**Hand-over after the visit: powered walking exoskeleton for the legs**

The customer is a small rehabilitation workshop. It builds to order, each machine for one named wearer, and expects five a year. The wearers have complete paraplegia: their legs give no force and no warning of pressure. They want to stand and walk indoors without being lifted into a machine.

What it must do:
- Keep its own balance with the wearer aboard. Crutches are a safeguard, not a support.
- Come up to a wearer who sits in his own wheelchair, from the front, and take him on there. He must be able to free himself with one hand.
- Sit down and stand up with the hips bent to 90 degrees.
- Walk at 2.5 km/h, and turn on the spot without dragging a foot.
- Carry a wearer of 90 kg and 185 cm, in shoes with a sole of 300 x 115 mm. The fitting sheet starts at 420 mm from hip to knee and 375 mm from knee to ankle. Each must go at least 20 mm longer at the fitting.
- Pass a clear doorway of 800 mm.
- Weigh no more than 70 kg with harness and crutches.
- Take 2,000 N on one foot, with a safety of 3 in everything that carries it. A full step on a door sill 20 mm wide must do no harm.
- Run on a 48 V battery for 0.8 h of walking at an average of 400 W. The battery is changed without tools.

Wearer and helper must each be able to stop it at any moment. Neither a stop nor one failed drive may drop the wearer.

It works on dry, level indoor floors. The workshop does its own service and refits machines as wearers change, so adjustment and access matter more than speed of assembly.

**Design reasoning**

## What the wearer's weight asks of each joint

At the limits, 90 kg of wearer and 70 kg of machine weigh 160 x 9.81 = 1,570 N. One leg carries all of it in each step; 2,000 N covers the impact.

- **Side swing.** The axis lies 120 mm from the middle. With the weight centred over the foot it sees 1,570 x 0.12 = 188 Nm, plus about 25 Nm from the leg outside it: 213 Nm. Each leg stands alone for about 0.4 of the cycle, so the lasting load is 213 x √0.4 = 135 Nm.
- **Knee, standing up.** With the shank 25° forward the knee is 375 x sin 25° = 158 mm ahead of the ankle, and the heel edge 83 mm behind it. Half the weight on 241 mm is 189 Nm.
- **Hip rotation.** A bent, lifted leg, machine and wearer together, has about 35 x 0.25² = 2.2 kg m². 24 Nm turns it 30° in about half a second.

## Open at the back, driven from the sides

| Choice | Taken | Alternative | Why it loses |
|---|---|---|---|
| Frame | In front of the waist | Behind the back | The wheelchair's backrest is in the way |
| Axes per leg | Six | Five, no hip rotation | A turn drags the standing foot |
| Hip and knee gear | Planetary, 24.42:1 | Strain wave, 100:1 | 80 rpm would need 8,000 rpm at the motor, not about 1,950 |
| Side swing | Screw on a crank | Same drum as the knee | 105 Nm lasting, against 135 |
| Ankle | Two parallel screws | Drum for pitch, another drive for roll | A 1.1 kg motor down at the ankle, and the roll drive can't help with pitch |

The thigh covers are outermost, at 358 mm from the middle: 716 mm in all. The gears therefore lie inside the motor; beside it, their 31 mm would take 62 of the 84 mm to spare.

## Hip and knee: one drum, four times

A frameless motor of 127 mm sits in a drum of 138 x 50 mm. Both stages share a 67-tooth ring inside the rotor. The motor's 4.6 Nm x 24.42 is 112 Nm; after losses I rate it at 105 lasting and 200 peak. Four planets at 18.9 mm share the output: 200 / 0.0189 / 4 = 2.6 kN a pin.

The link's fork runs on two bearings only 48.5 mm apart. With 2,000 N at the foot, 159 mm inboard, the hip's worse bearing sees 2,000 x 159 / 48.5 + 1,000 = 7.6 kN. A full-complement 6810 is rated 11 kN static, a factor of 1.5. Wider spacing would cost width on both sides.

The teeth are hobbed and hardened, not ground, so each mesh has 0.1 mm of play. I expect about 0.36° at the output, or 5 mm at the ankle from the hip.

## Screws for side swing and ankle

The side-swing screw has a lead of 5 mm and a lever of 111 mm at full inward swing, 121 mm at full outward. 150 Nm at the short end needs 1.35 kN, or 1.19 Nm at 90 % efficiency; the motor gives 1.2. The 250 Nm peak needs 2.0 of its 3.6 Nm.

The ankle screws pull together for pitch and against each other for roll. Each gives 0.9 kN peak (1.6 Nm, lead 10 mm). The pitch lever is 167 mm toes-down and 225 mm toes-up, so 170 Nm is there throughout; it holds 1,570 N up to 108 mm ahead of the ankle. The lasting torque misses the nominal 130: 123 Nm with the foot level, 2 x 311 N x 0.167 = 104 Nm toes-down; the motors must grow if walking asks for more. Roll alone gets 94 Nm with the foot level, against a rated peak of 70. At 50 rpm with a level foot the nuts turn at about 6,200 rpm, which needs a bench test.

Hip rotation takes a strain wave set: 1 Nm x 100 x 0.7 = 70 Nm peak. A crossed roller bearing carries the leg's moment.

## Waist pipes and adjustable legs

Two bent pipes a side, 28 x 2 mm, join the side-swing axis to the hip. I estimate up to 250 MPa under 2,000 N. 42CrMo4, bent soft, then hardened and tempered to 36 HRC, gives about 3.6. Pure titanium yields below 600 MPa and would miss 3; 7075-T6 won't bend to a radius of 80 mm.

Thigh tubes slide in each other and are pinned in 12 mm steps; the shank has rails with the same pitch. Both reach 24 mm longer. The thigh covers are printed to the length that is set.

## Foot, dock and battery

There are 304 mm between toe bridge and heel edge, and 120 mm inside the foot holder. Four load cells of 10 kN lie between two plates. Ribs on the lower plate carry a sill's load to them and stay 3 mm clear of the plate above. With 2,000 N on the toe edge, the two front cells take 2,000 x 297 / 245 = 2,424 N, or 1.21 kN each. On a front corner of the sole, one takes up to (2,424 + 2,000 x 86 / 48) / 2 = 3.0 kN. A range of 2 kN would be overrun there; 10 kN leaves a factor of 3.3.

Two studs on the harness snap into a sprung latch, and an index plunger locks it. Drawn and turned, the plunger stays out, so the same hand can then push the latch. The battery slides up into the waist pod from below; a steel pin under each end carries it.

## Materials and processes at five a year

No piece needs a mould. The two broached profiles need cutters of their own, which serve all four drums.

| Pieces | Material | Process | What it asks |
|---|---|---|---|
| Frame blocks, plates, drums, yoke | 7075-T6 | Milled | Rounded pockets, few set-ups |
| Motor cans, drum covers, rotor shafts of the screws | 7075-T6 | Turned | Fits cut in one chucking |
| Thigh tubes | 7075-T6 | Sawn, ground | Round tube, cross holes |
| Waist pipes | 42CrMo4 | Bent, hardened | One radius |
| Suns, planets | 16MnCr5 | Hobbed, hardened | Run-out for the hob |
| Ring gear, carriers | 42CrMo4 | Turned; ring and fast carrier broached | Through profiles |
| Joint crosses | Phosphor bronze | Milled | Reamed holes |
| Decks, drive plates, foot plate | 6061-T6 | Laser-cut | Flat |
| Covers, battery tray, foot holder | PA12 | Printed from powder | Pod parted to fit the printer |

Motors, bearings, ball screws, strain wave sets, servo drives, cameras and battery are bought.

## Cables and stopping

Twelve servo drives sit near their motors. One 7 mm trunk a leg carries 48 V, CAN and two stop lines. It crosses the side-swing, hip and knee joints on their axes and hangs in a loop for hip rotation. Bows in the knee and ankle leads are slack for the longest setting.

A radio button on the left crutch and a wired one behind the left hip stop the walk. Torque stays on while the lifted foot is set down. A damper board shorts any motor whose drive fails, so a knee should sink at 20 to 50°/s.

## Assembly and service

Drums, screw actuators and feet are built on the bench. Then come the waist with its pipes, the legs that hang from it, electronics, covers and battery. The pod's wings come off by tapping screws to reach the side-swing actuators.

## Check against the brief

| Target | Verdict |
|---|---|
| Five a year | Met: no moulds |
| Own balance; 2.5 km/h | To be tested; the knee has 480°/s |
| Front docking, one-hand release | Layout allows it; to be tested with wearers |
| Hips to 90° | Range met: 100°. Standing up takes 189 Nm of the knee's 200 peak; to be tested |
| Turning on the spot | 30° outward per leg; to be tested |
| 90 kg, 185 cm wearer | Peak torques cover the cases above; fit to be tested |
| Shoe 300 x 115 mm | Met: 304 x 120 |
| 420 and 375 mm, 20 mm longer | Met: 24 mm each |
| Doorway 800 mm | 716 standing as drawn, which leaves 84 for the brakes, the wider bearings and the sway of walking together; whether that is enough, with crutches in hand, is to be tested |
| 70 kg | Not yet shown: 55.6 kg specified with crutches. Counting pieces and harness I get nearer 64, which leaves 6 for the brakes, reserve pack and stronger bearings, sliders and ribs; weigh the first |
| 2,000 N, safety 3 | Missed at most joint bearings: 1.5 at the hip and 1.7 at the knee with the load on the foot's middle (the supplier must confirm 11 kN), and about 2 by catalogue static ratings at side swing and hip rotation, less at ankle pitch once the screws push too. The drums need bearings of 3 x 9.5 = 28.5 kN static, as 94 Nm of roll can hold the load 47 mm inside the foot's middle (2,000 x 206 / 48.5 + 1,000 = 9.5 kN), and side swing, hip rotation and ankle pitch larger ones, sized with the screws pushing; all this costs width and weight. Thigh sliders miss too, at 2.5 with the load 47 mm inside (2,000 x 190 / 2 = 190 Nm a tube, 200 MPa of 500), and need a thicker wall. Load cells 3.3 at worst; pipes about 3.6, still to be worked out for that load; the rest to be load-tested |
| 20 mm sill | Safety 3 missed: 2,000 x 235 / 8 = 59 Nm a rib is about 180 MPa, or 2.8; with the load 47 mm inside, one rib takes 2,000 x 116 / 138 x 235 / 4 = 99 Nm, or 1.7. Between the cells the ribs must be twice as wide, toward the foot's middle; then to be tested |
| 48 V, 400 W, 0.8 h | 0.9 h as drawn, by calculation: 400 Wh less a tenth; a pack aged below 356 Wh falls short. For 0.8 h, holding the ten brakes open may take 360 / 0.8 - 400 = 50 W at most; to be checked |
| Battery without tools | Met: two plungers and a catch, by hand |
| No warning of pressure | Padded, but pressure on the skin isn't shown; to be measured at every pad and strap |
| Wearer and helper can each stop it | A button each; reach to be tested |
| Own service and refits | 12 mm steps, but new thigh covers for each length; access to be tried |
| Stop or failed drive doesn't drop him | Stop: missed, as the wired button latches and cuts the drives after about 30 s even if he still stands; the cut must wait until he sits. The rest of the stop: to be tested. Failed drive: missed, as a knee that sinks at 20 to 50°/s folds through 90° in 2 to 5 s; the remedy is below |

One weakness stays: there are no brakes. If the whole supply fails at once, the machine sinks, damped, but does not stand. Hip, knee, side-swing and ankle motors must get spring-applied brakes that close when their drive fails and that a helper can release by hand, as nobody sits down on a locked hip; and a reserve pack with its own path to the drives must keep the balance until the wearer sits.

The model that follows still lacks these, the stronger bearings, sliders and ribs, and the later cut. No wearer goes aboard before all are in, within the 6 kg left and what the sway spares of the 84 mm, and each stop and failure has been tried with a dummy at every point of the step, and of standing up and sitting down.

design.py (build123d, millimetres) builds the pieces and their assembly, and ends with product, the parts list, where each made piece names the folder of its shop programs. Its other words: bodies: what moves as one, the first standing still; joins: how the copies of a body hold; joints: a tree, each at 0 in the pose drawn; stops: copies that meet at the end of a range; loops: pins that close a linkage; couples: gears, screws, belts and cables; springs: their two ends; cables: drawn only; order: each copy with the way it comes from, and how far; show: about six seconds of the product at work; beside: lies by the product; limbs: a latch, tab or flap that bends as part of its piece; carries: the load of its use; yearly: how many are made in a year; spec: the ratings, loads, sizes and flows of such a product; drives: what moves each axis; balances: it walks, flies, swims or balances; tolerances: datums, sizes and fits that matter, by piece. Part 1 of 5:

FILE: design.py
"""Self-balancing leg exoskeleton that docks from the front: twelve axes, 48 V.

x runs to the wearer's left, y backward, z up. Pieces are drawn for the left leg. Each link has its own frame, whose
origin lies on the joint below it (the waist: on the hip axis) and whose x is measured from the robot's middle.
"""
import math
from contextlib import contextmanager
from functools import cache

from build123d import *


ANKLE_Z, SHANK_L, THIGH_L = 135, 375, 420
FOOT_X, KNEE_X, HIP_X = 120, 243, 272  # middle of the foot, of the knee drum and of the hip drum
SWING_X, SWING_Z = 120, 188  # side-swing axis, over the hip axis
ROLL_RISE = 40  # the ankle's roll axis rises over the instep
ANKLE_POSE, KNEE_POSE = 15, 30
HIP_POSE = KNEE_POSE - ANKLE_POSE
SWING_RANGE, YAW_RANGE, HIP_RANGE, KNEE_RANGE = (-7, 18), (-22, 30), (-30, 100), (0, 150)  # from standing straight, as the buffers are set
PITCH_RANGE, ROLL_RANGE, SHELL_PLAY = (-20, 25), (-12, 12), 5
# The controller keeps out of three corners: full ankle roll beyond -12 or 22 of pitch,
# and one foot on the other past 5 of inward swing or 20 of inward rotation. Each range is listed whole

# Fasteners and fits
PITCH = {2.5: 0.45, 3: 0.5, 4: 0.7, 5: 0.8, 6: 1.0, 8: 1.25, 10: 1.5}
CLEAR = {2.5: 2.9, 3: 3.4, 4: 4.5, 5: 5.5, 6: 6.6, 8: 9}
CAP_HEAD = {2.5: 4.5, 3: 5.5, 4: 7, 5: 8.5, 6: 10, 8: 13}
BUTTON_HEAD = {3: 5.7, 4: 7.6, 5: 9.5, 6: 10.5, 8: 14}
COUNTERBORE = {3: 6, 4: 8, 5: 10, 6: 11, 8: 14.5}
KEY = {2.5: 2, 3: 2.5, 4: 3, 5: 4, 6: 5, 8: 6}
LEAD_IN, BOND, PRESS, RUN, RACE_FIT = 0.5, 0.05, 0.02, 0.03, 0.006
JOURNAL_D = 25.01  # 25 k5, for the roller bearings
PIN_D, FIT_D = 8, 8 + RUN  # dowels and fitted pins, and the holes that they slip into
PIN_HEAD, CLIP_T, CLIP_GROOVE = (12, 2), 0.8, 7.6  # pivot pins have a head, and a groove for a DIN 471 circlip
BUFFER_D, BUFFER_H, STOP_LEAD = 16, 10, 0.5  # a buffer is met so many degrees past the end of a range

# Index plunger M10 x 1, which locks the dock's latch and the battery: z = 0 lies under its hexagon, the pin points to -z
LOCK_D, LOCK_PITCH, LOCK_THREAD, LOCK_PIN, LOCK_TRAVEL, LOCK_AF, LOCK_HEX, LOCK_KNOB = 10, 1, 17, 5, 5, 13, 6, (21, 20)

# Hip and knee drive: z runs outward from the drum's floor, x toward its lug
DRUM_D, DRUM_H, COVER_T = 138, 47, 3
DRUM_MID = (DRUM_H + COVER_T) / 2
DRUM_SEAM_Z, DRUM_SEAM = 16, 0.4  # the line round the drum is a step
LUG_R, LUG_W = 80, 64
LUG_SCREWS = [(y, DRUM_MID + z) for y in (-24, 24) for z in (-13.5, 13.5)]
MODULE, SUN_N, PLANET_N, RING_N = 0.9, 17, 25, 67
BACKLASH = 0.05  # off each tooth, so 0.1 a mesh: suns and planets are hardened after hobbing and are not ground
FLOAT = 0.15  # play round both bearings of the slow sun: with the fast carrier it finds its centre between the planets
STAGE = 1 + RING_N / SUN_N  # twice over: 24.42 to 1
PLANET_R = MODULE * (SUN_N + PLANET_N) / 2
FAST_PLANETS, SLOW_PLANETS = 3, 4
SLOW_Z, SLOW_W, FAST_Z, FAST_W = 13, 14, 33, 9
CARRIER_Z, CARRIER_T = 27.5, 5
RING_Z, RING_TOP, RING_SCREW_R, RING_SCREWS, RING_DOWELS = 11, 42, 35, 12, 6
THRUST_BOSS, PLANET_PIN_L, PIN_POSITION = 0.3, 15, 0.03  # the planets bear on their hubs, clear of the teeth
DISC_Z, DISC_T, DISC_SCREW_R, DISC_SCREWS = 42.5, 3.5, 38.25, 6
COVER_SCREW_R, COVER_SCREWS, COVER_TOP = 66.25, 8, 59.5
STATOR_Z, LEAD_R = 19, 55
OUTPUT_Z, SPIGOT_D, SPIGOT_Z = -1, 27, -6
ANVIL_WAY, END_CAP_D, END_CAP_H = 14, 16, 4  # an anvil backs the 629's inner ring through the output carrier; an end cap 16 x 4 then shuts the grease in
OUTPUT_SCREWS = [90 * k + a for k in range(SLOW_PLANETS) for a in (30, 60)]
STOP_R, HIP_STOPS, KNEE_STOPS = 62, (38, -108), (78, -48)  # buffers, in degrees from the lug
STOP_HOLES = [hand * a for a in range(38, 119, 10) for hand in (1, -1)]  # they are set to the wearer, within the drive's 150 degrees
FORK_W, FORK_IN_T, FORK_OUT_Z, FORK_OUT_T = 66, 10, 52.5, 8
FORK_BOLTS, FORK_DOWELS = [(81, -20), (94, 0), (81, 20)], [(79, 0), (109, 0)]
FORK_CORNERS = [FORK_BOLTS[0], FORK_DOWELS[1], FORK_BOLTS[2]]
KNEE_FORK = 120  # the knee's fork points forward and down, in degrees from the lug
ENCODER_D, ENCODER_SCREW_R, BOARD_T, ENCODER_COVER_H = 49, 21.5, 1.6, 6.5
MAGNET_D, MAGNET_H, MAGNET_LIFT, MAGNET_STEM, MAGNET_GAP = 6, 2.5, 2, 2.5, 2.5  # a holder lifts it off the steel; 45 to 55 mT reach the sensor
SHAFT_TO_BOARD = MAGNET_LIFT + MAGNET_H + MAGNET_GAP
FAST_SUN_TOP = COVER_TOP - SHAFT_TO_BOARD

# Screw actuators: z runs along the screw, away from its fork
SCREW_D, NUT_D, NUT_FLANGE_D, NUT_L, NUT_FLANGE_T, NUT_SCREW_R = 15, 28, 44, 32, 6, 18
ANKLE_LEAD, ANKLE_SCREW_L, SWING_LEAD, SWING_SCREW_L, STUD_L, SCREW_BORE = 10, 226, 5, 190, 12, 16.25
ANKLE_SLEEVE_L, SWING_SLEEVE_L = 12, 25  # buffers that end toes-up and outward swing
TAIL_SLEEVE_D, TAIL_SLEEVE_L, TAIL_WASHER_T = 28, 12, 3  # the buffer that ends inward swing, on the nut's flange
CAN_D, CAN_Z, CAN_TOP, CAN_SCREW_R, LID_TOP, BELL_Z, TAIL_Z = 70, -47, -1, 32.25, 5, -132, 81
CAN_SCREWS = [side + a for side in (90, 270) for a in (-45, -15, 15, 45)]
GIMBAL_OFFSET, GIMBAL_PIN_Z, GIMBAL_W = 31, 16, 20
KNUCKLE_W, KNUCKLE_L, SLOT_W, ROD_FORK_L, ROD_FORK_W, FORK_LOCK_Z, CLEVIS_W = 14, 24, 14.2, 27, 24, 21, 30
READER_SCREWS, ANKLE_LEAD_R = [(-24, -11), (-24, 11)], 25
ACTUATOR_X, GIMBAL_Y, GIMBAL_Z, TOE_Y, TOE_Z = 54, -96, 275, -230, -35
SWING_CAN_D, SWING_NECK_D, SWING_CAN_TOP, SWING_LID_TOP, SWING_NUT_Z, SWING_SCREW_R = 86, 53.5, 57, 62, 74, 40.5
TRUNNION_DEPTH, BUSH_FLANGE, BUSH_SEAT = 9, 1, 10.5  # each trunnion pin is shut in between two floors
SWING_READER_SCREWS, SWING_LEAD_R = [(-34, -11), (-34, 11)], 33
SWING_Y, TRUNNION, SWING_SLOPE, SWING_REACH = -245, (234, 236), 45, 110
CRANK_PIN = (TRUNNION[0] - SWING_REACH * math.cos(math.radians(SWING_SLOPE)), TRUNNION[1] + SWING_REACH * math.sin(math.radians(SWING_SLOPE)))

# Waist
PLATE_T, REAR_Y, FRONT_Y, WAIST_H = 14, -163, -224, 76  # the plates' inner faces
WAIST_LOW, WAIST_TOP = SWING_Z - WAIST_H / 2, SWING_Z + WAIST_H / 2
CENTRE_W = 90
CENTRE_SCREWS = [(x, z) for x in (-35, 35) for z in (-28, 28)]
CENTRE_DOWELS = [(0, -33), (0, 33)]
CRANK_SCREWS = [(x, z) for x in (-62, 62) for z in (-10, 24)]
PIPE_D, PIPE_WALL, PIPE_BEND, PIPE_Y, PIPE_SOCKET = 28, 2, 80, -185, 38
SOCKET_D = PIPE_D + 0.4  # epoxy takes up the scatter of the drawn tube and of its bend
PIPE_Z = (SWING_Z - 54, SWING_Z + 54)
BLOCK_X, BLOCK_T, ARM_T, BLOCK_BOLT_X = 160, 40, 12, 141
CHEEK_SCREWS = [(166, 187), (196, 209)]
CHEEK_DOWELS = [tuple(round(a + (b - a) * share, 1) for a, b in zip(*CHEEK_SCREWS)) for share in (0.28, 0.72)]
BRACKET_Y, BRACKET_T, BRACKET_W = -60, 40, 44
BRACKET_SCREWS, BRACKET_DOWEL_Z = [(x, z) for x in (-11, 11) for z in (105, 162)], (113, 155)
HIP_BOX, HIP_BOX_SCREW_Y = (-130, 184), (-87, -69)  # the driver box stands ahead of the bracket, out of the handle's sweep
DECK_T, DECK_SCREWS = 3, [(x, y) for x in (-22, 22) for y in (-175, -212)]
PACK_W, PACK_T, PACK_H, PACK_Y, PACK_Z = 200, 54, 140, -291, 133  # the battery stands in the pod, over the thighs' reach
PACK_PLAY, PAD_GAP, PLUG_X, PLUG_SIZE, PLUG_SCREW = 0.5, 6, 88, (12, 28, 12), 18.5
CATCH_W, CATCH_L, CATCH_BARB, CATCH_OPEN, CATCH_DROP = 40, 40, 3, 5, 0.5  # the catch holds the pack until the locks are set, and then lies clear under it
LOCK_BLOCK_X, LOCK_BLOCK_W, BATTERY_LOCK_X = 104.5, 36, PACK_W / 2 + 1 + LOCK_THREAD  # a steel pin under each end carries the pack
TRAY_TOP = PACK_Z + PACK_H + PAD_GAP
TRAY_SCREWS, TRAY_BOLTS = [(x, PACK_Y + y) for x in (-112, 112) for y in (-12, 12)], [(x, 7) for x in (-60, 60)]
UPPER_SCREWS, CABLE_SLOT_Y = [(x, y) for x in (-107, 107) for y in (-314, -284)], -238
TRAY_FLANGE_T = 4
POD_LOW_SCREWS, POD_TOP_SCREWS = [(x, -306) for x in (-140, 140)], [(x, -330) for x in (-40, 40)]
POST_H, DAMPER_POST_H = 8, 16
MAIN_BOARD, MAIN_AT = (90, 60), (0, -192)
POWER_BOARD, POWER_AT = (160, 60), (0, -200)
COMPUTER, COMPUTER_Y, COMPUTER_SCREWS = (83, 59, 35), -276, [(x, y) for x in (-38, 38) for y in (-24, 24)]
SWING_DRIVER_AT = (66, -200)
BOARD_INSET = 4
CAMERA_Y, CAMERA_SCREWS = -325, [(x, -331) for x in (-64, 64)]

# Dock: two studs on the wearer's harness snap into a bar on the rear waist plate. z runs backward, y down
DOCK_Z, DOCK_T, DOCK_PLATE_T, DOCK_PLATE_W, BELT_SLOT_X = 195, 12, 6, 230, (98, 104)
DOCK_SCREWS = [(x, DOCK_Z - SWING_Z - z) for x, z in CRANK_SCREWS]
STUD_X, STUD_D, STUD_NECK_D, STUD_HEAD_D, STUD_PLAY = 81, 14, 8, 20, 0.25
LATCH_W, LATCH_T, LATCH_PLAY, LATCH_TAIL, LATCH_TRAVEL = 22, 5, 0.3, -89, 3.7
LATCH_HOLE_D, LATCH_HOLE_OFFSET = 15, 3.45
DOCK_LOCK_X, LATCH_END, GUARD_X, GUARD_T = 164, 176, (154, 182), 9  # the latch ends between two prongs, and the lock stands in the upper one
HOME_SWITCH_Y = 22
LATCH_SPRING_D, LATCH_WIRE, LATCH_SPRING_FREE, LATCH_SPRING_L, LATCH_POST_X = 5, 0.7, 24.5, 20, (30, 40)

# Hip rotation unit, upright over the hip drum
YAW_D, YAW_Z, YAW_TOP, YAW_SCREW_R, YAW_SCREWS, YAW_RATIO = 96, 93, 172, 44, 6, 100
HUB_TOP, HUB_SCREW_R, FLEX_Z, SPLINE_Z, SPLINE_SCREW_R, FLEX_SCREW_R = 112, 18, 113, 134.4, 27, 9.5
HUB_SCREWS, SPLINE_WEB = (0, 67, 113, 180, 247, 293), 7.4
YAW_STATOR_Z, YAW_SHAFT_TOP, YAW_LEAD_R = 172, 214.5, 27.5
YAW_CAN_TOP = YAW_SHAFT_TOP + SHAFT_TO_BOARD
PINCH, CLAMP_RING_T, CLAMP_SCREWS, CLAMP_SUNK = 0.2, 7, 12, 4.2  # the clamp ring bears on the crossed roller bearing, not on the housing
YAW_COLLAR_D, YAW_COLLAR_TOP = 100, 107  # the wall round that bearing
YAW_STOP_R, YAW_LUG_W, YAW_BUFFER_D, YAW_BUFFER_H = 45, 14, 14, 6  # the buffers stay inside the thigh cover's sweep
YAW_STOP_REACH = math.degrees(math.asin((YAW_LUG_W + YAW_BUFFER_D) / 2 / YAW_STOP_R)) + STOP_LEAD
YAW_STOPS = (180 + YAW_RANGE[0] - YAW_STOP_REACH, 180 + YAW_RANGE[1] + YAW_STOP_REACH)
STOP_BUTTON_X, STOP_PLATE_SCREWS = -66, (150, 210)

# Thigh
TUBE_X, TUBE_Y, TUBE_BLOCK_W = 263, 22, 82
SLEEVE_D, SLEEVE_BORE, SLEEVE_Z, SLEEVE_TOP = 29.7, 24.8, 200, 330  # ground and honed from tube 30 x 3
SLIDER_D, SLIDER_BORE, SLIDER_Z, SLIDER_TOP = 24.7, 19, 98, 286  # ground from tube 25 x 3
HIP_BLOCK_Z, HIP_BLOCK_TOP, COLLAR_X, COLLAR_H, KNEE_BLOCK_X, KNEE_BLOCK_TOP = 294, 348, (240, 282), 28, 279, 130
HIP_BOLT_Z, COLLAR_BOLT_Z, KNOB_Z, LENGTH_STEP = 302, 214, 114, 12
HIP_CLIP, KNEE_CLIP, CLIP_REACH, CLIP_RISE = (-31, 300), (3, 112), 11.5, 4.7  # where the trunk is clipped, in y and z
SLIDER_HOLES = [KNOB_Z - SLIDER_Z, *(COLLAR_BOLT_Z - SLIDER_Z + k * LENGTH_STEP for k in range(-1, 3))]  # the covers are printed to the length that is set
COVER_SCREW_X, FRONT_LOW_SCREW, SHIELD_SCREWS = 245, (241, 90), [(x, 339) for x in (256, 286)]
CUFF_SCREW_Z, CUFF_GRIP, CLAMP_X, CLAMP_T, CLAMP_SCREW_Z, WEBBING_T = (-7, 7), 18, 171, 4, (-7.5, 7.5), 2.5  # the cuff lies behind the strap
HANDLE_X, HANDLE_T = 328, 8
BLADE_SCREWS_LOW, BLADE_SCREWS_TOP = [(y, 90) for y in (-14, 14)], [(38, 380), (62, 480)]
DRIVER_PLATE, DRIVER_PLATE_T, DRIVER_MOUNT, DRIVER_PITCH, DRIVER_HOLES, DRIVER_BASE_T, BOX_SCREW = 72, 4, 9, 30.5, 41, 3, 31
DRIVER_SIZE, DRIVER_BOX_H = (47, 30, 16), 28
THIGH_MOUNTS, KNEE_MOUNTS = ([(x, y) for x in (-DRIVER_MOUNT, DRIVER_MOUNT)] for y in (0, -22))  # one plate serves on thigh and knee
HIP_MOUNTS = [(0, HIP_BOX[0] - y) for y in HIP_BOX_SCREW_Y]
KNEE_CAP_SCREWS = [(55, -14), (55, 14)]

# Shank and ankle
SHANK_W, SHANK_Y, SHANK_TOP = 56, (-104, -88), 260
RAIL_X, RAIL_W, RAIL_T, RAIL_Z, RAIL_STEP, RAIL_HOLES = 14, 26, 20, 175, 12, 16
SHANK_SCREW_Z, GIMBAL_SCREW_Z, BRACKET_SCREW_Z, SHELL_SCREW_Z = (199, 247), (271, 295), (319, 355), (223, 283)
KNEE_BRACKET_Z, KNEE_BOX, TAIL_NOTCH_TOP = (307, 365), (134, 362), 336
ROLL_NEAR, ROLL_FAR, ROLL_SEAT, ROLL_CAP_T, ROLL_CAP_SCREW = 122, 166, 15, 16, 22.5  # along the roll axis
ROLL_SHAFT_TOP = ROLL_FAR + ROLL_CAP_T - SHAFT_TO_BOARD
YOKE_X, YOKE_ARM, YOKE_T, CROWN, CROWN_T = 73, 11, 32, (102, 120), 50
ROLL_FLANGE_D, ROLL_FLANGE_T, ROLL_SCREW_R, ROLL_SCREWS = 46, 7, 18.5, 6
ROLL_STOP = Vector((SHANK_W + BUFFER_D) / 2, 25).rotate(Axis.Z, -ROLL_RANGE[1] - STOP_LEAD)  # a buffer on the yoke meets the shank's side
PITCH_STOP_R, HORN_TIP, HORN_W = 48, 56, 10  # toes-down, a buffer on each arm of the yoke meets a horn on the side plate while the screws still have travel
HORN_RISE = ROLL_RISE - PITCH_RANGE[0] + STOP_LEAD

# Foot, from the ankle centre
SOLE_W, SOLE_Y = 172, (-247, 83)
TREAD_T, SOLE_T, CELL_H, FOOT_PLATE_T = 6, 5, 14, 6
FOOT_Z = -ANKLE_Z + TREAD_T + SOLE_T + CELL_H + FOOT_PLATE_T
CELLS, CELL_SCREW_R = [(x, y) for x in (-48, 48) for y in (-195, 50)], 11  # load cells between the plates
SOLE_RIB_X, SOLE_RIB_H = (66, 72), 16  # ribs carry a step on a sill to the cells, 3 clear of the foot plate
SIDE_X, SIDE_T, SIDE_SCREW_Y, SIDE_DOWEL_Y = 74, 10, (-205, -110, -20, 60), 20
TOE_T, TOE_SCREW_Z, TOE_FLOOR_SCREWS = 18, (-92, -64), [(x, TOE_Y) for x in (-31.5, 31.5)]
HOLDER_SCREWS, SIDE_COVER_SCREWS = [(x, y) for x in (-35, 35) for y in (-15, 22)], [(-150, -96), (40, -92)]
HOLDER_W, HOLDER_WALL, HOLDER_TOP, HOLDER_FLARE = 120, 4, 8, 6  # inside, for a sole of 115
FOOT_STRAP_W, FOOT_STRAP_REACH, HEEL_STRAP_AT, INSTEP_STRAP_AT, INSTEP_SLOPE = 25, 70, (8, -72), (-16, -76), 50

# Covers
WALL, SEAM, POD_BLEND, POD_BACK, WING_BACK, POD_LOW, POD_SPLIT = 3, 0.3, 26, -165, -128, 116, 160  # the pod is parted into front, bridge and wings
OPENING_Y = -222  # how far back the openings are cut
POD_FACETS = [  # degrees round from the front, degrees up, and a point of the facet
    (0, -62, (0, -348, 130)), (0, -12, (0, -367, 195)), (0, 5, (0, -369, 212)), (0, 25, (0, -363, 257)), (0, 43, (0, -351, 279)), (0, 58, (0, -270, 358)), (0, 90, (0, -200, 403)),
    (20, -60, (185, -310, 120)), (18, -16, (90, -356, 152)), (17, 8, (85, -368, 217)), (24, 33, (100, -353, 274)), (52, 70, (70, -205, 400)),
    (30, 8, (200, -337, 215)), (50, 38, (222, -274, 331)), (62, 5, (280, -282, 255)), (92, 44, (232, -230, 340)), (93, 0, (292, -220, 262)), (150, 55, (230, -170, 332))]
SMILE = [(88, 278), (190, 346), (126, 335), (64, 305)]  # right halves of the openings, seen from the front
MOUTH = [(94, 146), (56, 212)]
LID = [(64, 300), (120, 328), (140, 372), (140, 420)]
EYE = [(150, 257), (184, 204), (222, 240), (252, 280), (220, 323)]
EYE_STRUTS = [[(150, 262), (250, 258), (250, 266), (150, 270)], [(226, 240), (234, 240), (226, 330), (218, 330)]]  # set back in each eye
BORDER_DEPTH, EYE_BORDER = 1.2, 9  # a sunk border runs round each opening
MOUTH_BORDER, SMILE_BORDER = [(104, 140), (64, 227)], [(92, 266), (212, 350), (126, 335), (64, 305)]
CHEEK, CHEEK_RISE = [(112, POD_LOW), (300, POD_LOW), (300, 250), (246, 250), (180, 200)], 1.2  # a panel laps over the shell under each eye
LID_PANEL, LID_RIM = [(54, 320), (102, 342), (112, 392)], 7
UNDER_WING = [(165, 40), (360, 40), (360, 290), (294, 262), (270, 228), (203, 180), (200, 118, 32), (165, 112, 1)]
SIDE_OPENING = [(-286, 150), (-60, 150), (-60, 298), (-140, 304, 60), (-215, 312, 70), (-252, 299, 25), (-286, 252, 40)]  # in y and z
WING_LAPS = [[(146, 138), (186, 138), (186, 186), (146, 186)], [(146, 270), (186, 302), (186, 332), (146, 304)]]  # joints that part the pod for the printer
TOP_LAP = (146, 186, -216, -176)
LID_SCREWS, WING_SCREWS, TOP_SCREW = [(x, z) for x in (-74, 74) for z in (346, 362)], [(172, 160), (172, 177), (172, 304)], (170, -205)
BLADE_ROWS = {  # outer thigh cover: at each height its front lip, front crease, ridge, rear crease, spine and rear lip
    76: [(281, -50), (291, -43), (297, 0), (294, 38), (289, 52), (281, 56)],
    135: [(283, -58), (305, -48), (316, 10), (312, 58), (300, 82), (283, 86)],
    230: [(292, -58), (322, -45), (337, 20), (331, 72), (316, 110), (292, 114)],
    340: [(313, -55), (339, -42), (353, 25), (347, 78), (329, 125), (305, 128)],
    445: [(326, -45), (345, -33), (358, 28), (352, 78), (339, 120), (325, 123)],
    515: [(326, 0), (341, 6), (348, 40), (347, 74), (341, 98), (326, 101)]}
BLADE_SLANT = 38
BLADE_SCOOP, SCOOP_DEPTH = [(22, 108), (48, 108), (70, 210), (100, 384), (76, 384), (46, 210)], 2  # from the vent down to the knee, in y and z
BLADE_HOLES = [(-10, 122), (-6, 260)]
FRONT_SEAM, FRONT_SEAM_W = [(241, 20), (247, 70), (262, 130), (292, 225)], 1.5  # in x and z
FRONT_ROWS = {  # front thigh cover: inner lip, inner corner, ridge, outer corner and outer lip
    28: [(210, -56), (211, -77), (242, -84), (267, -77), (268, -66)],
    115: [(204, -20), (205, -68), (240, -83), (276, -72), (280, -61)],
    215: [(226, -20), (227, -52), (258, -60), (284, -54), (288, -46)],
    290: [(229, -20), (231, -50), (268, -59), (297, -51), (302, -42)],
    347: [(231, -20), (233, -46), (271, -54), (304, -47), (309, -39)]}
SHIN_ROWS = {118: (40, -46, 26), 165: (54, -10, 32), 245: (63, -4, 37), 300: (60, -6, 37)}  # half width, rear edge and half of the flat front of the shin shell
SLIDE_D, SLIDE_L, SHIN_PAD_Z = 8, 3.5, (190, 253)  # sleeves in its slots, and pads that stand proud of their screws
KNEE_CAP_ROWS = {54: 0, 69: 1, 79: 11, 85: 30}  # how far the cap's outline has drawn in at each height
KNEE_LENS_IN, KNEE_LENS_H = 35, 1.5

# What the wearer has on or holds
SHOULDER_X, SHOULDER_Z, STRAP_W, CHEST_Z = 126, 600, 56, 466
THIGH_HALF, THIGH_LOOP_R, THIGH_STRAP_W = 76, 66, 44
THIGH_LOOP = [(34, -THIGH_HALF), (180, -THIGH_HALF), (180, THIGH_HALF), (34, THIGH_HALF)]
CRUTCHES = {"left": ((790, -100), (444, -84, 925)), "right": ((-580, -170), (-420, -110, 940))}  # tip on the floor, and grip
CRUTCH_L, HEAD_L, WEARER_KG = 980, 52, 90


# ---------------------------------------------------------------- Features that many pieces share
ADD, CUT, KEEP = Mode.ADD, Mode.SUBTRACT, Mode.INTERSECT
UP, DOWN, OUT, IN, FRONT, BACK = (0, 0, 1), (0, 0, -1), (1, 0, 0), (-1, 0, 0), (0, -1, 0), (0, 1, 0)
HANGING = (Align.CENTER, Align.CENTER, Align.MAX)
ALONG_Y = Plane(origin=(0, 0, 0), x_dir=OUT, z_dir=FRONT)  # sketches in x and z; heights are -y
ALONG_X = Plane.YZ  # sketches in y and z; heights are x


def polar(r, degrees):
    return r * math.cos(math.radians(degrees)), r * math.sin(math.radians(degrees))


def spot(x, y, z, way=UP, across=None):
    """A place whose own z points along way."""
    return Location(Plane(origin=(x, y, z), z_dir=way, x_dir=across or (BACK if abs(way[0]) > 0.9 else Vector(OUT) - Vector(way) * way[0])))


def spots(points, z, way=UP):
    return [spot(x, y, z, way) for x, y in points]


def circle_of(r, angles, z, way=UP, start=0):
    """Places on a bolt circle: at the angles given, or so many at even steps."""
    return spots([polar(r, a) for a in ([start + 360 * k / angles for k in range(angles)] if isinstance(angles, int) else angles)], z, way)


def both_sides(half):
    return [*half, *((-x, *rest) for x, *rest in reversed(half))]


def outline(corners, radius=0):
    """A face through corners (x, y) or (x, y, radius)."""
    ends = []
    for before, corner, after in zip([corners[-1], *corners], corners, [*corners[1:], corners[0]]):
        here, r = Vector(corner[:2]), corner[2] if len(corner) > 2 else radius
        a, b = (Vector(before[:2]) - here).normalized(), (Vector(after[:2]) - here).normalized()
        half = math.acos(a.dot(b)) / 2
        ends.append((here + a * (r / math.tan(half)), here + (a + b).normalized() * (r / math.sin(half) - r), here + b * (r / math.tan(half))))
    with BuildSketch() as sketch:
        with BuildLine():
            for (start, middle, end), (following, *_) in zip(ends, [*ends[1:], ends[0]]):
                if (end - start).length > 1e-6:
                    ThreePointArc(start, middle, end)
                if (following - end).length > 1e-6:
                    Line(end, following)
        make_face()
    return sketch.sketch


def rectangle(x0, x1, y0, y1, radius=0):
    return outline([(x0, y0), (x1, y0), (x1, y1), (x0, y1)], radius)


def belt(*wheels):
    """The face inside a belt that runs anticlockwise round wheels (x, y, radius); a negative radius lies outside."""
    normals = [math.atan2(b[1] - a[1], b[0] - a[0]) - math.acos((a[2] - b[2]) / math.dist(a[:2], b[:2])) for a, b in zip(wheels, [*wheels[1:], wheels[0]])]
    rim = lambda wheel, t: (wheel[0] + wheel[2] * math.cos(t), wheel[1] + wheel[2] * math.sin(t))
    with BuildSketch() as sketch:
        with BuildLine():
            for k, wheel in enumerate(wheels):
                on, off, hand = normals[k - 1], normals[k], math.copysign(1, wheel[2])
                ThreePointArc(rim(wheel, on), rim(wheel, on + hand * (hand * (off - on) % math.tau) / 2), rim(wheel, off))
                Line(rim(wheel, off), rim(wheels[(k + 1) % len(wheels)], off))
        make_face()
    return sketch.sketch


def lugged(d, reach, width, blend=8):
    """A circle with a square lug toward +x."""
    with BuildSketch() as sketch:
        Circle(d / 2)
        Rectangle(reach, width, align=(Align.MIN, Align.CENTER))
        fillet([v for v in sketch.vertices() if 0 < v.X < reach - 1 and abs(abs(v.Y) - width / 2) < 0.01], blend)
        fillet([v for v in sketch.vertices() if v.X > reach - 0.01], 2)
    return sketch.sketch


def slab(face, low, high, mode=ADD, plane=Plane.XY):
    extrude(plane.offset(low) * face, high - low, dir=plane.z_dir, mode=mode)


def turned(*rows, mode=ADD, at=Location()):
    """Revolves a closed profile of (diameter, z) or (diameter, z, chamfer) about z."""
    points = []
    for before, row, after in zip([rows[-1], *rows], rows, [*rows[1:], rows[0]]):
        here = Vector(row[0] / 2, row[1])
        points += [here + (Vector(other[0] / 2, other[1]) - here).normalized() * row[2] for other in (before, after)] if len(row) > 2 else [here]
    with BuildSketch(Plane.XZ) as profile:
        with BuildLine():
            Polyline(*points, close=True)
        make_face()
    revolve(at * profile.sketch, Axis.Z.located(at), mode=mode)


def drilled(d, depth, places, mode=CUT):
    with Locations(*places):
        Cylinder(d / 2, depth, align=HANGING, mode=mode)


def bosses(d, height, places):
    drilled(d, height, places, ADD)


def tapped(d, depth, places, blind=True):
    drilled(d, depth, places)
    if blind:
        drilled(round(d - PITCH[d], 1), depth + 2 * PITCH[d], places)


def cleared(d, depth, places, counterbore=0):
    drilled(CLEAR[d], depth, places)
    if counterbore:
        drilled(COUNTERBORE[d], counterbore, places)


def countersunk(d, depth, places):
    """For ISO 10642 heads, 2.24 d across."""
    drilled(CLEAR[d], depth, places)
    with Locations(*places):
        Cone(d / 2, 1.12 * d, 0.62 * d, align=HANGING, mode=CUT)


def seat(place, *steps):
    """A stepped bore with a lead-in at its mouth: (diameter, depth) from the mouth inward."""
    rows, top = [(0, 0), (steps[0][0] + 2 * LEAD_IN, 0)], -LEAD_IN
    for d, depth in steps:
        rows += [(d, top), (d, -depth)]
        top = -depth
    turned(*rows, (0, top), mode=CUT, at=place)


def teeth(n, tip, root, thinner):
    """An involute outline of 20 degrees with a tooth on +x; tip and root are diameters."""
    pitch_r = MODULE * n / 2
    base_r = pitch_r * math.cos(math.radians(20))
    involute = lambda r: math.sqrt(max((r / base_r) ** 2 - 1, 0)) - math.acos(min(base_r / r, 1))
    half = lambda r: math.degrees((math.pi * MODULE / 2 - thinner) / 2 / pitch_r + involute(pitch_r) - involute(r))
    low = max(root / 2, base_r)
    flank = [low, (2 * low + tip / 2) / 3 + 0.15, tip / 2]
    with BuildSketch() as sketch:
        with BuildLine():
            for k in range(n):
                at = 360 * k / n
                for hand in (-1, 1):
                    ThreePointArc(*(polar(r, at + hand * half(r)) for r in flank))
                    if low > root / 2:
                        Line(polar(root / 2, at + hand * half(low)), polar(low, at + hand * half(low)))
                ThreePointArc(*(polar(tip / 2, at + hand * half(tip / 2)) for hand in (-1, 0, 1)))
                ThreePointArc(*(polar(root / 2, at + a) for a in (half(low), 180 / n, 360 / n - half(low))))
        make_face()
    return sketch.sketch


def gear(n):
    return teeth(n, MODULE * (n + 2), MODULE * (n - 2.5), BACKLASH)


def ring_teeth():
    return teeth(RING_N, MODULE * (RING_N + 2.5), MODULE * (RING_N - 2), -BACKLASH)


def sun_spline():
    """The hole that takes a sun's teeth as a spline."""
    return teeth(SUN_N, MODULE * (SUN_N + 2) - 2 * PRESS, MODULE * (SUN_N - 1), BACKLASH + 2 * PRESS)


def other_hand(part):
    with BuildPart() as piece:
        add(part)
        mirror(about=Plane.YZ, mode=Mode.REPLACE)
    return piece.part


# ---------------------------------------------------------------- Covers, printed in nylon
def pod_facets():
    for around, up, (x, y, z) in POD_FACETS:
        level, rise = polar(1, up)
        ahead, aside = polar(level, around)
        for hand in (1, -1) if around else (1,):
            yield Vector(hand * x, y, z), Vector(hand * aside, -ahead, rise)


@cache
def pod_body(depth):
    """The pod as a solid with blended creases, so far under its skin."""
    with BuildPart() as pod:
        slab(rectangle(-400, 400, -420, WING_BACK + 10), POD_LOW - 8, 450)
        for point, normal in pod_facets():
            split(bisect_by=Plane(point - normal * POD_BLEND, z_dir=normal), keep=Keep.BOTTOM)
        offset(amount=POD_BLEND - depth, kind=Kind.ARC)
    return pod.part


def on_pod(x, z, depth=0):
    """The place on the pod's skin that is seen at x and z from the front."""
    y, normal = max(((p.Y - (n.X * (x - p.X) + n.Z * (z - p.Z)) / n.Y, tuple(n)) for p, n in pod_facets() if n.Y < -0.01))
    return spot(x, y, z, normal) * Pos(0, 0, -depth)


def over_pod(x, y):
    """The place on the pod's skin that is seen at x and y from above."""
    z, normal = min(((p.Z - (n.X * (x - p.X) + n.Y * (y - p.Y)) / n.Z, tuple(n)) for p, n in pod_facets() if n.Z > 0.01))
    return spot(x, y, z, normal)


def grown(corners, by, radius):
    """A rounded opening, larger all round."""
    with BuildSketch() as sketch:
        add(outline(corners, radius))
        if by:
            offset(amount=by)
    return sketch.sketch


def pod_layer(outer, inner, *faces, back=POD_BACK, top=()):
    """What lies between two depths under the skin, inside faces that are seen from the front, or from the top."""
    with BuildPart() as layer:
        for face in faces:
            slab(face, -back, 420, plane=ALONG_Y)
        for face in top:
            slab(face, 320, 420)
        add(pod_body(outer), mode=KEEP)
        add(pod_body(inner), mode=CUT)
    return layer.part


def pod_openings(by=0):
    return [grown(both_sides(SMILE), by, 2), grown(both_sides(MOUTH), by, 8), grown(EYE, by, 7), grown([(-x, z) for x, z in EYE], by, 7)]


@cache
def pod_shell():
    """The whole shell, with its cheeks, and a sunk border and a returned rim round each opening."""
    rims = pod_layer(2, 11, *pod_openings(WALL), back=OPENING_Y + WALL)
    cheeks = pod_layer(-CHEEK_RISE, 1, *(outline([(hand * x, z) for x, z in CHEEK]) for hand in (1, -1)), back=OPENING_Y - 40)
    borders = pod_layer(-WALL, BORDER_DEPTH, outline(both_sides(SMILE_BORDER), 2), outline(both_sides(MOUTH_BORDER), 10), *pod_openings(EYE_BORDER)[2:], back=OPENING_Y)
    with BuildPart() as shell:
        add(pod_layer(0, WALL, rectangle(-350, 350, POD_LOW, 420), back=WING_BACK))
        add([rims, cheeks])
        add(borders, mode=CUT)
        slab(outline(both_sides([(190, POD_BACK, 20), (222, WING_BACK + 4), (222, 0)]), 1), 0, 450, CUT)  # room for the chest
    return shell.part


def cut_pod_openings():
    for face in pod_openings():
        slab(face, -OPENING_Y, 420, CUT, ALONG_Y)


def round_pack(by):
    """The battery's plan, larger all round."""
    return rectangle(-PACK_W / 2 - by, PACK_W / 2 + by, PACK_Y - PACK_T / 2 - by, PACK_Y + PACK_T / 2 + by, 4 + by)


@cache
def pod_middle():
    """The shell between the wings: the slot parts it into the front and the bridge under the lid."""
    shell, laps = pod_shell(), [outline([(hand * x, z) for x, z in lap]) for lap in WING_LAPS for hand in (1, -1)]
    top_laps = [rectangle(hand * TOP_LAP[0], hand * TOP_LAP[1], *TOP_LAP[2:]) for hand in (1, -1)]
    under = pod_layer(WALL + SEAM, 10, rectangle(-150, 150, 337, 367), *laps, top=top_laps)  # laps for the wings, bridge for the lid
    middle = rectangle(-POD_SPLIT + 2, POD_SPLIT - 2, -450, 450)
    ties = pod_layer(2, 5, *(face & middle for face in laps), top=[face & middle for face in top_laps])
    with BuildPart() as tabs:  # they rest on the lower deck and on the battery tray
        for x, y in POD_LOW_SCREWS:
            slab(rectangle(x - 10, x + 10, -380, y + 8, 3), WAIST_LOW, WAIST_LOW + 14)
        for x, y in POD_TOP_SCREWS:
            slab(rectangle(x - 10, x + 10, -380, y + 7, 3), WAIST_TOP + DECK_T, WAIST_TOP + DECK_T + 5)
        add(pod_body(1.5), mode=KEEP)
    with BuildPart() as pod:
        add(shell)
        slab(rectangle(-POD_SPLIT, POD_SPLIT, -420, 0), 0, 450, KEEP)
        slab(grown(both_sides(LID), SEAM, 6), 100, 420, CUT, ALONG_Y)
        add([under, ties, tabs.part])
        cut_pod_openings()
        slab(round_pack(PACK_PLAY + WALL + 2.5) + rectangle(-PACK_W / 2 - 6, PACK_W / 2 + 6, PACK_Y, 0), 0, WAIST_LOW - 4, CUT)
        drilled(2.8, 13, spots(POD_LOW_SCREWS, WAIST_LOW, DOWN))
        drilled(3.9, 5, spots(POD_TOP_SCREWS, WAIST_TOP + DECK_T + 5))
        drilled(2.3, 14, [on_pod(x, z) for x, z in LID_SCREWS + both_sides(WING_SCREWS)] + [over_pod(x, y) for x, y in both_sides([TOP_SCREW])])
    return pod.solids().sort_by(Axis.Z)


def make_pod_front():
    with BuildPart() as front:
        add(pod_middle()[0])
    return front.part


def make_pod_bridge():
    with BuildPart() as bridge:
        add(pod_middle()[1])
    return bridge.part


def swing_place(swung=0):
    """The side-swing actuator's place in the waist, with the leg swung out so far."""
    trunnion = Vector(SWING_X, SWING_Y, SWING_Z) + Vector(TRUNNION[0] - SWING_X, 0, TRUNNION[1] - SWING_Z).rotate(Axis.Y, -swung)
    along = (trunnion - Vector(CRANK_PIN[0], SWING_Y, CRANK_PIN[1])).normalized()
    return spot(*trunnion, tuple(along), (-along.Z, 0, along.X))


@cache
def make_pod_wing():
    shell, struts = pod_shell(), pod_layer(6, 10, *(outline(strut) & grown(EYE, 2, 7) & rectangle(POD_SPLIT + 1, 350, 0, 450) for strut in EYE_STRUTS), back=OPENING_Y + 2)
    with BuildPart() as wing:
        add(shell)
        slab(rectangle(POD_SPLIT + SEAM, 350, -420, 0), 0, 450, KEEP)
        add(pod_layer(WALL + SEAM / 3, 13, *(grown(lap, 1, 1) for lap in WING_LAPS)), mode=CUT)
        cut_pod_openings()
        add(struts)
        slab(outline(UNDER_WING, 12), 100, 420, CUT, ALONG_Y)
        slab(outline(SIDE_OPENING, 10), 225, 400, CUT, ALONG_X)
        slab(rectangle(POD_SPLIT, 350, -262, 0), 0, 200, CUT)  # room for the swing block
        drilled(SWING_CAN_D + 3, SWING_LID_TOP - 10, [swing_place(SWING_RANGE[1] + more) * Pos(0, 0, SWING_LID_TOP + 2) for more in (4, 0, -3, -6)])  # room for the actuator on its squeezed buffer
        drilled(3.3, 6, [*(on_pod(x, z) for x, z in WING_SCREWS), over_pod(*TOP_SCREW)])
        drilled(6.4, 2, [on_pod(x, z, -2) for x, z in WING_SCREWS])
    return wing.part


def make_pod_wing_right():
    return other_hand(make_pod_wing())


def radio_place():
    return on_pod(0, 356)


def make_pod_lid():
    """The radio lies in a dished panel."""
    edge = grown(both_sides(LID), 0, 6)
    plate, rim, dish = pod_layer(0, WALL, edge), pod_layer(-3.5, 1, grown(both_sides(LID_PANEL), LID_RIM, 14) & edge), pod_layer(-5, -1.5, grown(both_sides(LID_PANEL), 0, 14))
    with BuildPart() as lid:
        add([plate, rim])
        add(dish, mode=CUT)
        slab(pod_openings(WALL + SEAM)[0], 100, 420, CUT, ALONG_Y)
        drilled(3.3, 8, [on_pod(x, z, -2) for x, z in LID_SCREWS])
        drilled(6.4, 2, [on_pod(x, z, -2) for x, z in LID_SCREWS])
        drilled(8, 8, [on_pod(x, 384, -2) for x in (-16, 16)])  # the radio's leads
    return lid.part


def trough(rows, wall, radius, closing):
    """A smooth solid through open chains of corners, one at each height, drawn in by wall; closing says where the open side ends."""
    sections = []
    for z, chain in rows.items():
        points = [Vector(p) for p in chain]
        ways = [(b - a).normalized() for a, b in zip(points, points[1:])]
        normals = [Vector(-w.Y, w.X) for w in ways]
        moved = [p + (a + b) * (wall / (1 + a.dot(b))) for p, a, b in zip(points, [normals[0], *normals], [*normals, normals[-1]])]
        corners = [(p.X, p.Y, radius - wall) for p in moved[1:-1]]
        first, last = moved[0] - ways[0] * closing, moved[-1] + ways[-1] * closing
        past = 0 if not wall else -1 if z == min(rows) else 1 if z == max(rows) else 0
        sections.append(Pos(0, 0, z + past) * outline([(first.X, first.Y), *corners, (last.X, last.Y)]))
    with BuildPart() as solid:
        loft(sections)
    return solid.part


def cover_posts(outside, d, places):
    """Posts that stand on the places and end inside a cover's wall."""
    with BuildPart() as posts:
        bosses(d, 60, [place * Pos(0, 0, 60) for place in places])
        add(outside, mode=KEEP)
    return posts.part


def blade_places():
    return [spot(KNEE_BLOCK_X, y, z, OUT) for y, z in BLADE_SCREWS_LOW] + [spot(HANDLE_X + HANDLE_T, y, z, OUT) for y, z in BLADE_SCREWS_TOP]


@cache
def make_thigh_blade():
    posts = cover_posts(trough(BLADE_ROWS, 1, 9, 30), 13, blade_places())
    with BuildPart() as backing:
        slab(grown(BLADE_SCOOP, 2.5, 8), 280, 380, plane=ALONG_X)
        add(trough(BLADE_ROWS, 1, 9, 30), mode=KEEP)
        add(trough(BLADE_ROWS, SCOOP_DEPTH + 2.5, 9, 30), mode=CUT)
    with BuildPart() as scoop:
        slab(outline(BLADE_SCOOP, 8), 280, 380, plane=ALONG_X)
        add(trough(BLADE_ROWS, SCOOP_DEPTH, 9, 30), mode=CUT)
    with BuildPart() as blade:
        add(trough(BLADE_ROWS, 0, 9, 0))
        add(trough(BLADE_ROWS, 2.5, 9, 3), mode=CUT)
        add([posts, backing.part])
        add(scoop.part, mode=CUT)
        drilled(5, 80, [spot(380, y, z, OUT) for y, z in BLADE_HOLES])
        cleared(4, 40, [place * Pos(0, 0, 40) for place in blade_places()], counterbore=36)
        slab(outline([(84, 392), (104, 402), (82, 440)], 3), 300, 380, CUT, ALONG_X)  # vent
    with BuildPart() as aslant:  # as it lies across the printer
        add(blade.part, rotation=(0, BLADE_SLANT, 0))
    return aslant.part


def make_thigh_blade_right():
    return other_hand(make_thigh_blade())


def thigh_front_places():
    return [spot(x, -TUBE_BLOCK_W / 2, z, FRONT) for x, z in [*SHIELD_SCREWS, (COVER_SCREW_X, COLLAR_BOLT_Z), FRONT_LOW_SCREW]]


@cache
def make_thigh_front():
    posts = cover_posts(trough(FRONT_ROWS, 1, 7, 30), 11, thigh_front_places())
    with BuildPart() as shield:  # raised shield under the hip fork
        slab(outline([(245, 346), (271, 268), (297, 346)], 7), 30, 90, plane=ALONG_Y)
        add(trough(FRONT_ROWS, -1.5, 7, 0), mode=KEEP)
    with BuildPart() as seam:
        slab(outline([*FRONT_SEAM, *((x + FRONT_SEAM_W, z) for x, z in reversed(FRONT_SEAM))]), 30, 100, plane=ALONG_Y)
        add(trough(FRONT_ROWS, 1, 7, 30), mode=CUT)
    with BuildPart() as cover:
        add(trough(FRONT_ROWS, 0, 7, 0))
        add(shield.part)
        add(seam.part, mode=CUT)
        add(trough(FRONT_ROWS, 2.5, 7, 3), mode=CUT)
        add(posts)
        cleared(4, 60, [place * Pos(0, 0, 60) for place in thigh_front_places()], counterbore=56)
    return cover.part


def make_thigh_front_right():
    return other_hand(make_thigh_front())


def knee_cap_outline(by, wall=0):
    return belt((0, 0, 73 - by - wall), (84 - by / 2, 0, 39 - by / 2 - wall))

def knee_cap_body(wall):
    sections = [Pos(0, 0, z - wall * (z in (min(KNEE_CAP_ROWS), max(KNEE_CAP_ROWS))) - wall / 2 * (5 < by < 20)) * knee_cap_outline(by, wall) for z, by in KNEE_CAP_ROWS.items()]
    with BuildPart() as solid:
        loft(sections)
    return solid.part


@cache
def make_knee_cap():
    places = spots(KNEE_CAP_SCREWS, FORK_OUT_Z + FORK_OUT_T)
    posts = cover_posts(knee_cap_body(1), 12, places)
    with BuildPart() as cap:
        add(knee_cap_body(0))
        slab(knee_cap_outline(KNEE_LENS_IN), max(KNEE_CAP_ROWS), max(KNEE_CAP_ROWS) + KNEE_LENS_H)
        chamfer(cap.faces().sort_by(Axis.Z)[-1].edges(), 1)
        add(knee_cap_body(2.5), mode=CUT)
        add(posts)
        cleared(4, 40, [place * Pos(0, 0, 40) for place in places], counterbore=36)
        slab(outline([(0, 0), polar(200, -108), (-200, 0), (0, 200), polar(200, 48)]), 50, 71, CUT)  # way for the thigh's cables as the knee bends
        slab(rectangle(-7, 7, 45, 71, 6), 50, 100, CUT, Plane.YZ.rotated((0, 0, -30)))  # way for the trunk
    return cap.part


def make_knee_cap_right():
    return other_hand(make_knee_cap())


SHELL_Y = SHANK_Y[1] + RAIL_T


def make_shin_shell():
    rows = {z: [(-half, rear), (-half + 4, SHELL_Y + 13), (-flat, SHELL_Y), (flat, SHELL_Y), (half - 4, SHELL_Y + 13), (half, rear)] for z, (half, rear, flat) in SHIN_ROWS.items()}
    with BuildPart() as shell:
        add(trough(rows, 0, 12, 0))
        add(trough(rows, WALL, 12, 3), mode=CUT)
        for hand in (1, -1):  # lands for the strap's hook tape
            slab(rectangle(hand * 59, hand * 65, -36, -12, 1), 238, 280)
        for z in SHELL_SCREW_Z:  # slots curved about the ankle let the shell shift as the leg swings out
            half = math.degrees(math.atan2(RAIL_X + SHELL_PLAY, z))
            with BuildSketch(ALONG_Y):
                SlotArc(Edge.make_three_point_arc(*(polar(math.hypot(RAIL_X, z), 90 + a) for a in (half, 0, -half))), SLIDE_D + 0.8)
            extrude(amount=100, mode=CUT)
    return shell.part


def foot_strap_places():
    ahead, rise = polar(1, INSTEP_SLOPE)
    return [spot(0, *INSTEP_STRAP_AT, (0, -ahead, rise)), spot(0, *HEEL_STRAP_AT, BACK)]


def make_foot_holder():
    """Its crown lies over the instep, ahead of the shin; its mouth is flared for the shoe."""
    inner, outer, floor, top, mouth = HOLDER_W / 2, HOLDER_W / 2 + HOLDER_WALL, FOOT_Z + HOLDER_WALL, HOLDER_TOP + HOLDER_WALL, (14, 31)
    with BuildPart() as holder:
        slab(outline(both_sides([(outer, FOOT_Z), (outer, top, 42)])), -mouth[1], 90, plane=ALONG_Y)
        slab(outline(both_sides([(outer, mouth[0]), (outer + HOLDER_FLARE, mouth[1])])), FOOT_Z, -44)
        slab(outline(both_sides([(inner, floor, 2), (inner, HOLDER_TOP, 42 - HOLDER_WALL)])), -40, 100, CUT, ALONG_Y)
        slab(outline(both_sides([(inner, mouth[0]), (inner + HOLDER_FLARE, mouth[1])])), floor, -30, CUT)
        slab(outline([(-28, FOOT_Z - 1), (mouth[1], FOOT_Z - 1), (mouth[1], -50, 20), (-34, -28, 20), (-62, top + 2), (-88, top + 2), (-60, -44, 30)]), -75, 75, KEEP, ALONG_X)
        slab(outline([(mouth[1] - 4, floor), (mouth[1], floor - 2.5), (mouth[1], floor)]), -inner, inner, CUT, ALONG_X)
        for place in foot_strap_places():
            slab(rectangle(-75, 75, -FOOT_STRAP_W / 2 - 1, FOOT_STRAP_W / 2 + 1), -1, 3, CUT, Plane(place))
        countersunk(4, HOLDER_WALL, spots(HOLDER_SCREWS, floor))
    return holder.part


def side_cover_places():
    return [spot(SIDE_X + SIDE_T, y, z, OUT) for y, z in SIDE_COVER_SCREWS]


@cache
def make_foot_cover():
    face, edge = SIDE_X + SIDE_T, [(-215, FOOT_Z - 8), (78, FOOT_Z - 8), (70, -46), (-40, -58), (-170, -88)]
    with BuildPart() as cover:
        slab(outline(edge, 6), face + 2.5, face + 16, plane=ALONG_X)
        chamfer(cover.faces().sort_by(Axis.X)[-1].edges(), 3)
        slab(outline([(-176, -96), (-42, -69), (60, -58), (61, -64), (-41, -75), (-150, -97)], 1), face + 15, face + 18, plane=ALONG_X)  # ridge
        slab(grown(edge, -4, 6), face, face + 13.5, CUT, ALONG_X)
        bosses(11, 14, [place * Pos(0, 0, 14) for place in side_cover_places()])
        cleared(4, 18, [place * Pos(0, 0, 18) for place in side_cover_places()], counterbore=14)
    return cover.part


def make_foot_cover_right():
    return other_hand(make_foot_cover())


BOX_SCREWS = [(x, y) for x in (-BOX_SCREW, BOX_SCREW) for y in (-BOX_SCREW, BOX_SCREW)]


def make_driver_box():
    half, inside = DRIVER_PLATE / 2, DRIVER_BOX_H - WALL
    with BuildPart() as box:
        slab(rectangle(-half, half, -half, half, 6), 0, DRIVER_BOX_H)
        chamfer(box.faces().sort_by(Axis.Z)[-1].edges(), 2.5)
        slab(rectangle(2 - half, half - 2, 2 - half, half - 2, 4), 0, inside, CUT)
        bosses(8, inside + 0.5, spots(BOX_SCREWS, inside + 0.5))
        cleared(3, DRIVER_BOX_H, spots(BOX_SCREWS, DRIVER_BOX_H), counterbore=DRIVER_BOX_H - 5)
        slab(rectangle(-17, 17, -17, 17, 4), inside, DRIVER_BOX_H, CUT)  # window for the drives' lights
        slab(rectangle(-13, 13, -3, 17, 2), -40, 40, CUT, ALONG_X)  # cable ways
    return box.part


def make_encoder_cover():
    """It stands on the board."""
    with BuildPart() as cover:
        turned((ENCODER_D - 3, 0), (ENCODER_D, 0), (ENCODER_D, ENCODER_COVER_H, 1), (0, ENCODER_COVER_H), (0, ENCODER_COVER_H - 1.5), (ENCODER_D - 3, ENCODER_COVER_H - 1.5))
        bosses(5.4, ENCODER_COVER_H - 1, encoder_places(ENCODER_COVER_H - 1))
        cleared(2.5, ENCODER_COVER_H, encoder_places(ENCODER_COVER_H))
        slab(rectangle(15, 30, -5, 5), 0, ENCODER_COVER_H - 1.5, CUT)  # way for the lead
    return cover.part


TRAY_INSIDE, CRANK_FACE = PACK_Y + PACK_T / 2 + PACK_PLAY, FRONT_Y - 2 * PLATE_T


def tray_bolt_places(y=TRAY_INSIDE):
    return [spot(x, y, SWING_Z + z, FRONT) for x, z in TRAY_BOLTS]


PACK_MIDDLE, BATTERY_LOCK = Pos(0, PACK_Y, 0), spot(BATTERY_LOCK_X, 0, PACK_Z - LOCK_PIN / 2, OUT)


def make_battery_tray():
    """A sleeve that the pack slides up into, past a catch in its rear wall."""
    back, front, lug_top, barb = TRAY_INSIDE + WALL, 2 * PACK_Y - TRAY_INSIDE - WALL, WAIST_TOP + DECK_T, PACK_Z - CATCH_DROP
    with BuildPart() as tray:
        slab(round_pack(PACK_PLAY + WALL), PACK_Z, TRAY_TOP)
        slab(rectangle(-119, 119, -310, -263, 4), WAIST_LOW, WAIST_LOW + TRAY_FLANGE_T)
        bosses(9, 18, spots(UPPER_SCREWS, TRAY_TOP))
        bosses(16, CRANK_FACE - TRAY_INSIDE, tray_bolt_places())
        for x, y in POD_TOP_SCREWS:
            slab(rectangle(x - 7, x + 7, y - 6, front + 1, 2), lug_top - 12, lug_top)
        slab(round_pack(PACK_PLAY), PACK_Z, TRAY_TOP, CUT)
        slab(rectangle(-44, 44, 212, 262, 8), -back, -TRAY_INSIDE, CUT, ALONG_Y)  # vent
        for hand in (1, -1):
            slab(rectangle(hand * CATCH_W / 2, hand * (CATCH_W / 2 + 2), PACK_Z - 2, PACK_Z + CATCH_L, 0.9), -back, -TRAY_INSIDE, CUT, ALONG_Y)
        slab(outline([(back, PACK_Z), (TRAY_INSIDE, PACK_Z), (TRAY_INSIDE, barb), (TRAY_INSIDE - CATCH_BARB, barb), (TRAY_INSIDE - CATCH_BARB, barb - 2), (TRAY_INSIDE, barb - 8), (TRAY_INSIDE, PACK_Z - 16), (back, PACK_Z - 16)]),
             -CATCH_W / 2, CATCH_W / 2, plane=ALONG_X)
        drilled(LOCK_D + 2, 2 * BATTERY_LOCK_X, [PACK_MIDDLE * BATTERY_LOCK])  # notches for the locks
        cleared(4, TRAY_FLANGE_T, spots(TRAY_SCREWS, WAIST_LOW + TRAY_FLANGE_T))
        countersunk(6, CRANK_FACE - TRAY_INSIDE, under(tray_bolt_places(), 0.3))
        drilled(2.24 * 6, 0.3, tray_bolt_places())
        drilled(15, WALL, tray_bolt_places(front))  # the screws and their key go in here
        drilled(2.8, 13, spots(UPPER_SCREWS, TRAY_TOP) + spots(POD_TOP_SCREWS, lug_top))
    return tray.part


# ---------------------------------------------------------------- Hip and knee drive
def lug_places():
    return [spot(LUG_R, y, z, OUT) for y, z in LUG_SCREWS]


def make_drum():
    with BuildPart() as drum:
        slab(lugged(DRUM_D, LUG_R, LUG_W), 0, DRUM_H)
        slab(rectangle(-LUG_R, LUG_R, -LUG_R, LUG_R) - belt((0, 0, DRUM_D / 2 - DRUM_SEAM), (LUG_R, -LUG_W / 2, 1), (LUG_R, LUG_W / 2, 1)), 0, DRUM_SEAM_Z, CUT)
        turned((0, 0), (61, 0), (61, 4), (65 - PRESS, 4), (65 - PRESS, RING_Z, LEAD_IN), (75, RING_Z), (75, 4.5), (80, 4.5), (80, 3.5), (112, 3.5), (112, 11.5), (123, 11.5),
               (123, STATOR_Z), (127 + BOND, STATOR_Z), (127 + BOND, DRUM_H - LEAD_IN), (127 + BOND + 2 * LEAD_IN, DRUM_H), (0, DRUM_H), mode=CUT)
        cleared(3, RING_Z, circle_of(RING_SCREW_R, RING_SCREWS, 0, DOWN, 15), counterbore=3.2)
        tapped(3, 6.5, circle_of(COVER_SCREW_R, COVER_SCREWS, DRUM_H, start=22.5))
        drilled(3 - PRESS, RING_Z, circle_of(RING_SCREW_R, RING_DOWELS, RING_Z))  # open to the outside, to be reamed in line with the ring gear
        tapped(8, 8, circle_of(STOP_R, STOP_HOLES, 0, DOWN))
        tapped(6, 13, lug_places())
        drilled(PIN_D - PRESS, 6, [spot(LUG_R, 0, DRUM_MID, OUT)])
    return drum.part


def encoder_places(z):
    return circle_of(ENCODER_SCREW_R, 2, z, start=90)


def make_drum_cover():
    top = DRUM_H + COVER_T
    with BuildPart() as cover:
        turned((122.5, DRUM_H), (122.5, DRUM_H - 5), (127 + RUN, DRUM_H - 5, LEAD_IN), (127 + RUN, DRUM_H), (DRUM_D, DRUM_H), (DRUM_D, top, LEAD_IN), (54, top), (54, FORK_OUT_Z),
               (50, FORK_OUT_Z), (50, COVER_TOP, LEAD_IN), (33, COVER_TOP), (33, DRUM_H + 7), (37 - PRESS, DRUM_H + 7), (37 - PRESS, DRUM_H, LEAD_IN))
        cleared(3, COVER_T, circle_of(COVER_SCREW_R, COVER_SCREWS, top, start=22.5))
        tapped(2.5, 5.5, encoder_places(COVER_TOP))
        drilled(8, COVER_T, [spot(LEAD_R, 0, top)])  # motor leads
    return cover.part


def make_rotor_hub():
    with BuildPart() as hub:
        turned((95 - PRESS, 5, LEAD_IN), (99, 5), (99, 17.5), (82 - BOND, 17.5), (82 - BOND, DISC_Z, LEAD_IN), (71, DISC_Z), (71, 25), (77, 25), (77, 15.2), (91, 15.2), (91, 14.5), (95 - PRESS, 14.5))
        tapped(3, 7.5, circle_of(DISC_SCREW_R, DISC_SCREWS, DISC_Z))
    return hub.part


def make_rotor_disc():
    """It closes the gears off from the motor, and is recessed over the heads of the planet pins."""
    top = DISC_Z + DISC_T
    with BuildPart() as disc:
        turned((0, DISC_Z + 1.5), (50, DISC_Z + 1.5), (50, DISC_Z), (82, DISC_Z), (82, DISC_Z - 1.5, LEAD_IN), (87, DISC_Z - 1.5), (87, top), (28, top), (28, DRUM_H), (25, DRUM_H), (25, DRUM_H + 7, LEAD_IN), (0, DRUM_H + 7))
        slab(sun_spline(), DISC_Z, DRUM_H + 7, CUT)
        countersunk(3, DISC_T, circle_of(DISC_SCREW_R, DISC_SCREWS, top))
    return disc.part
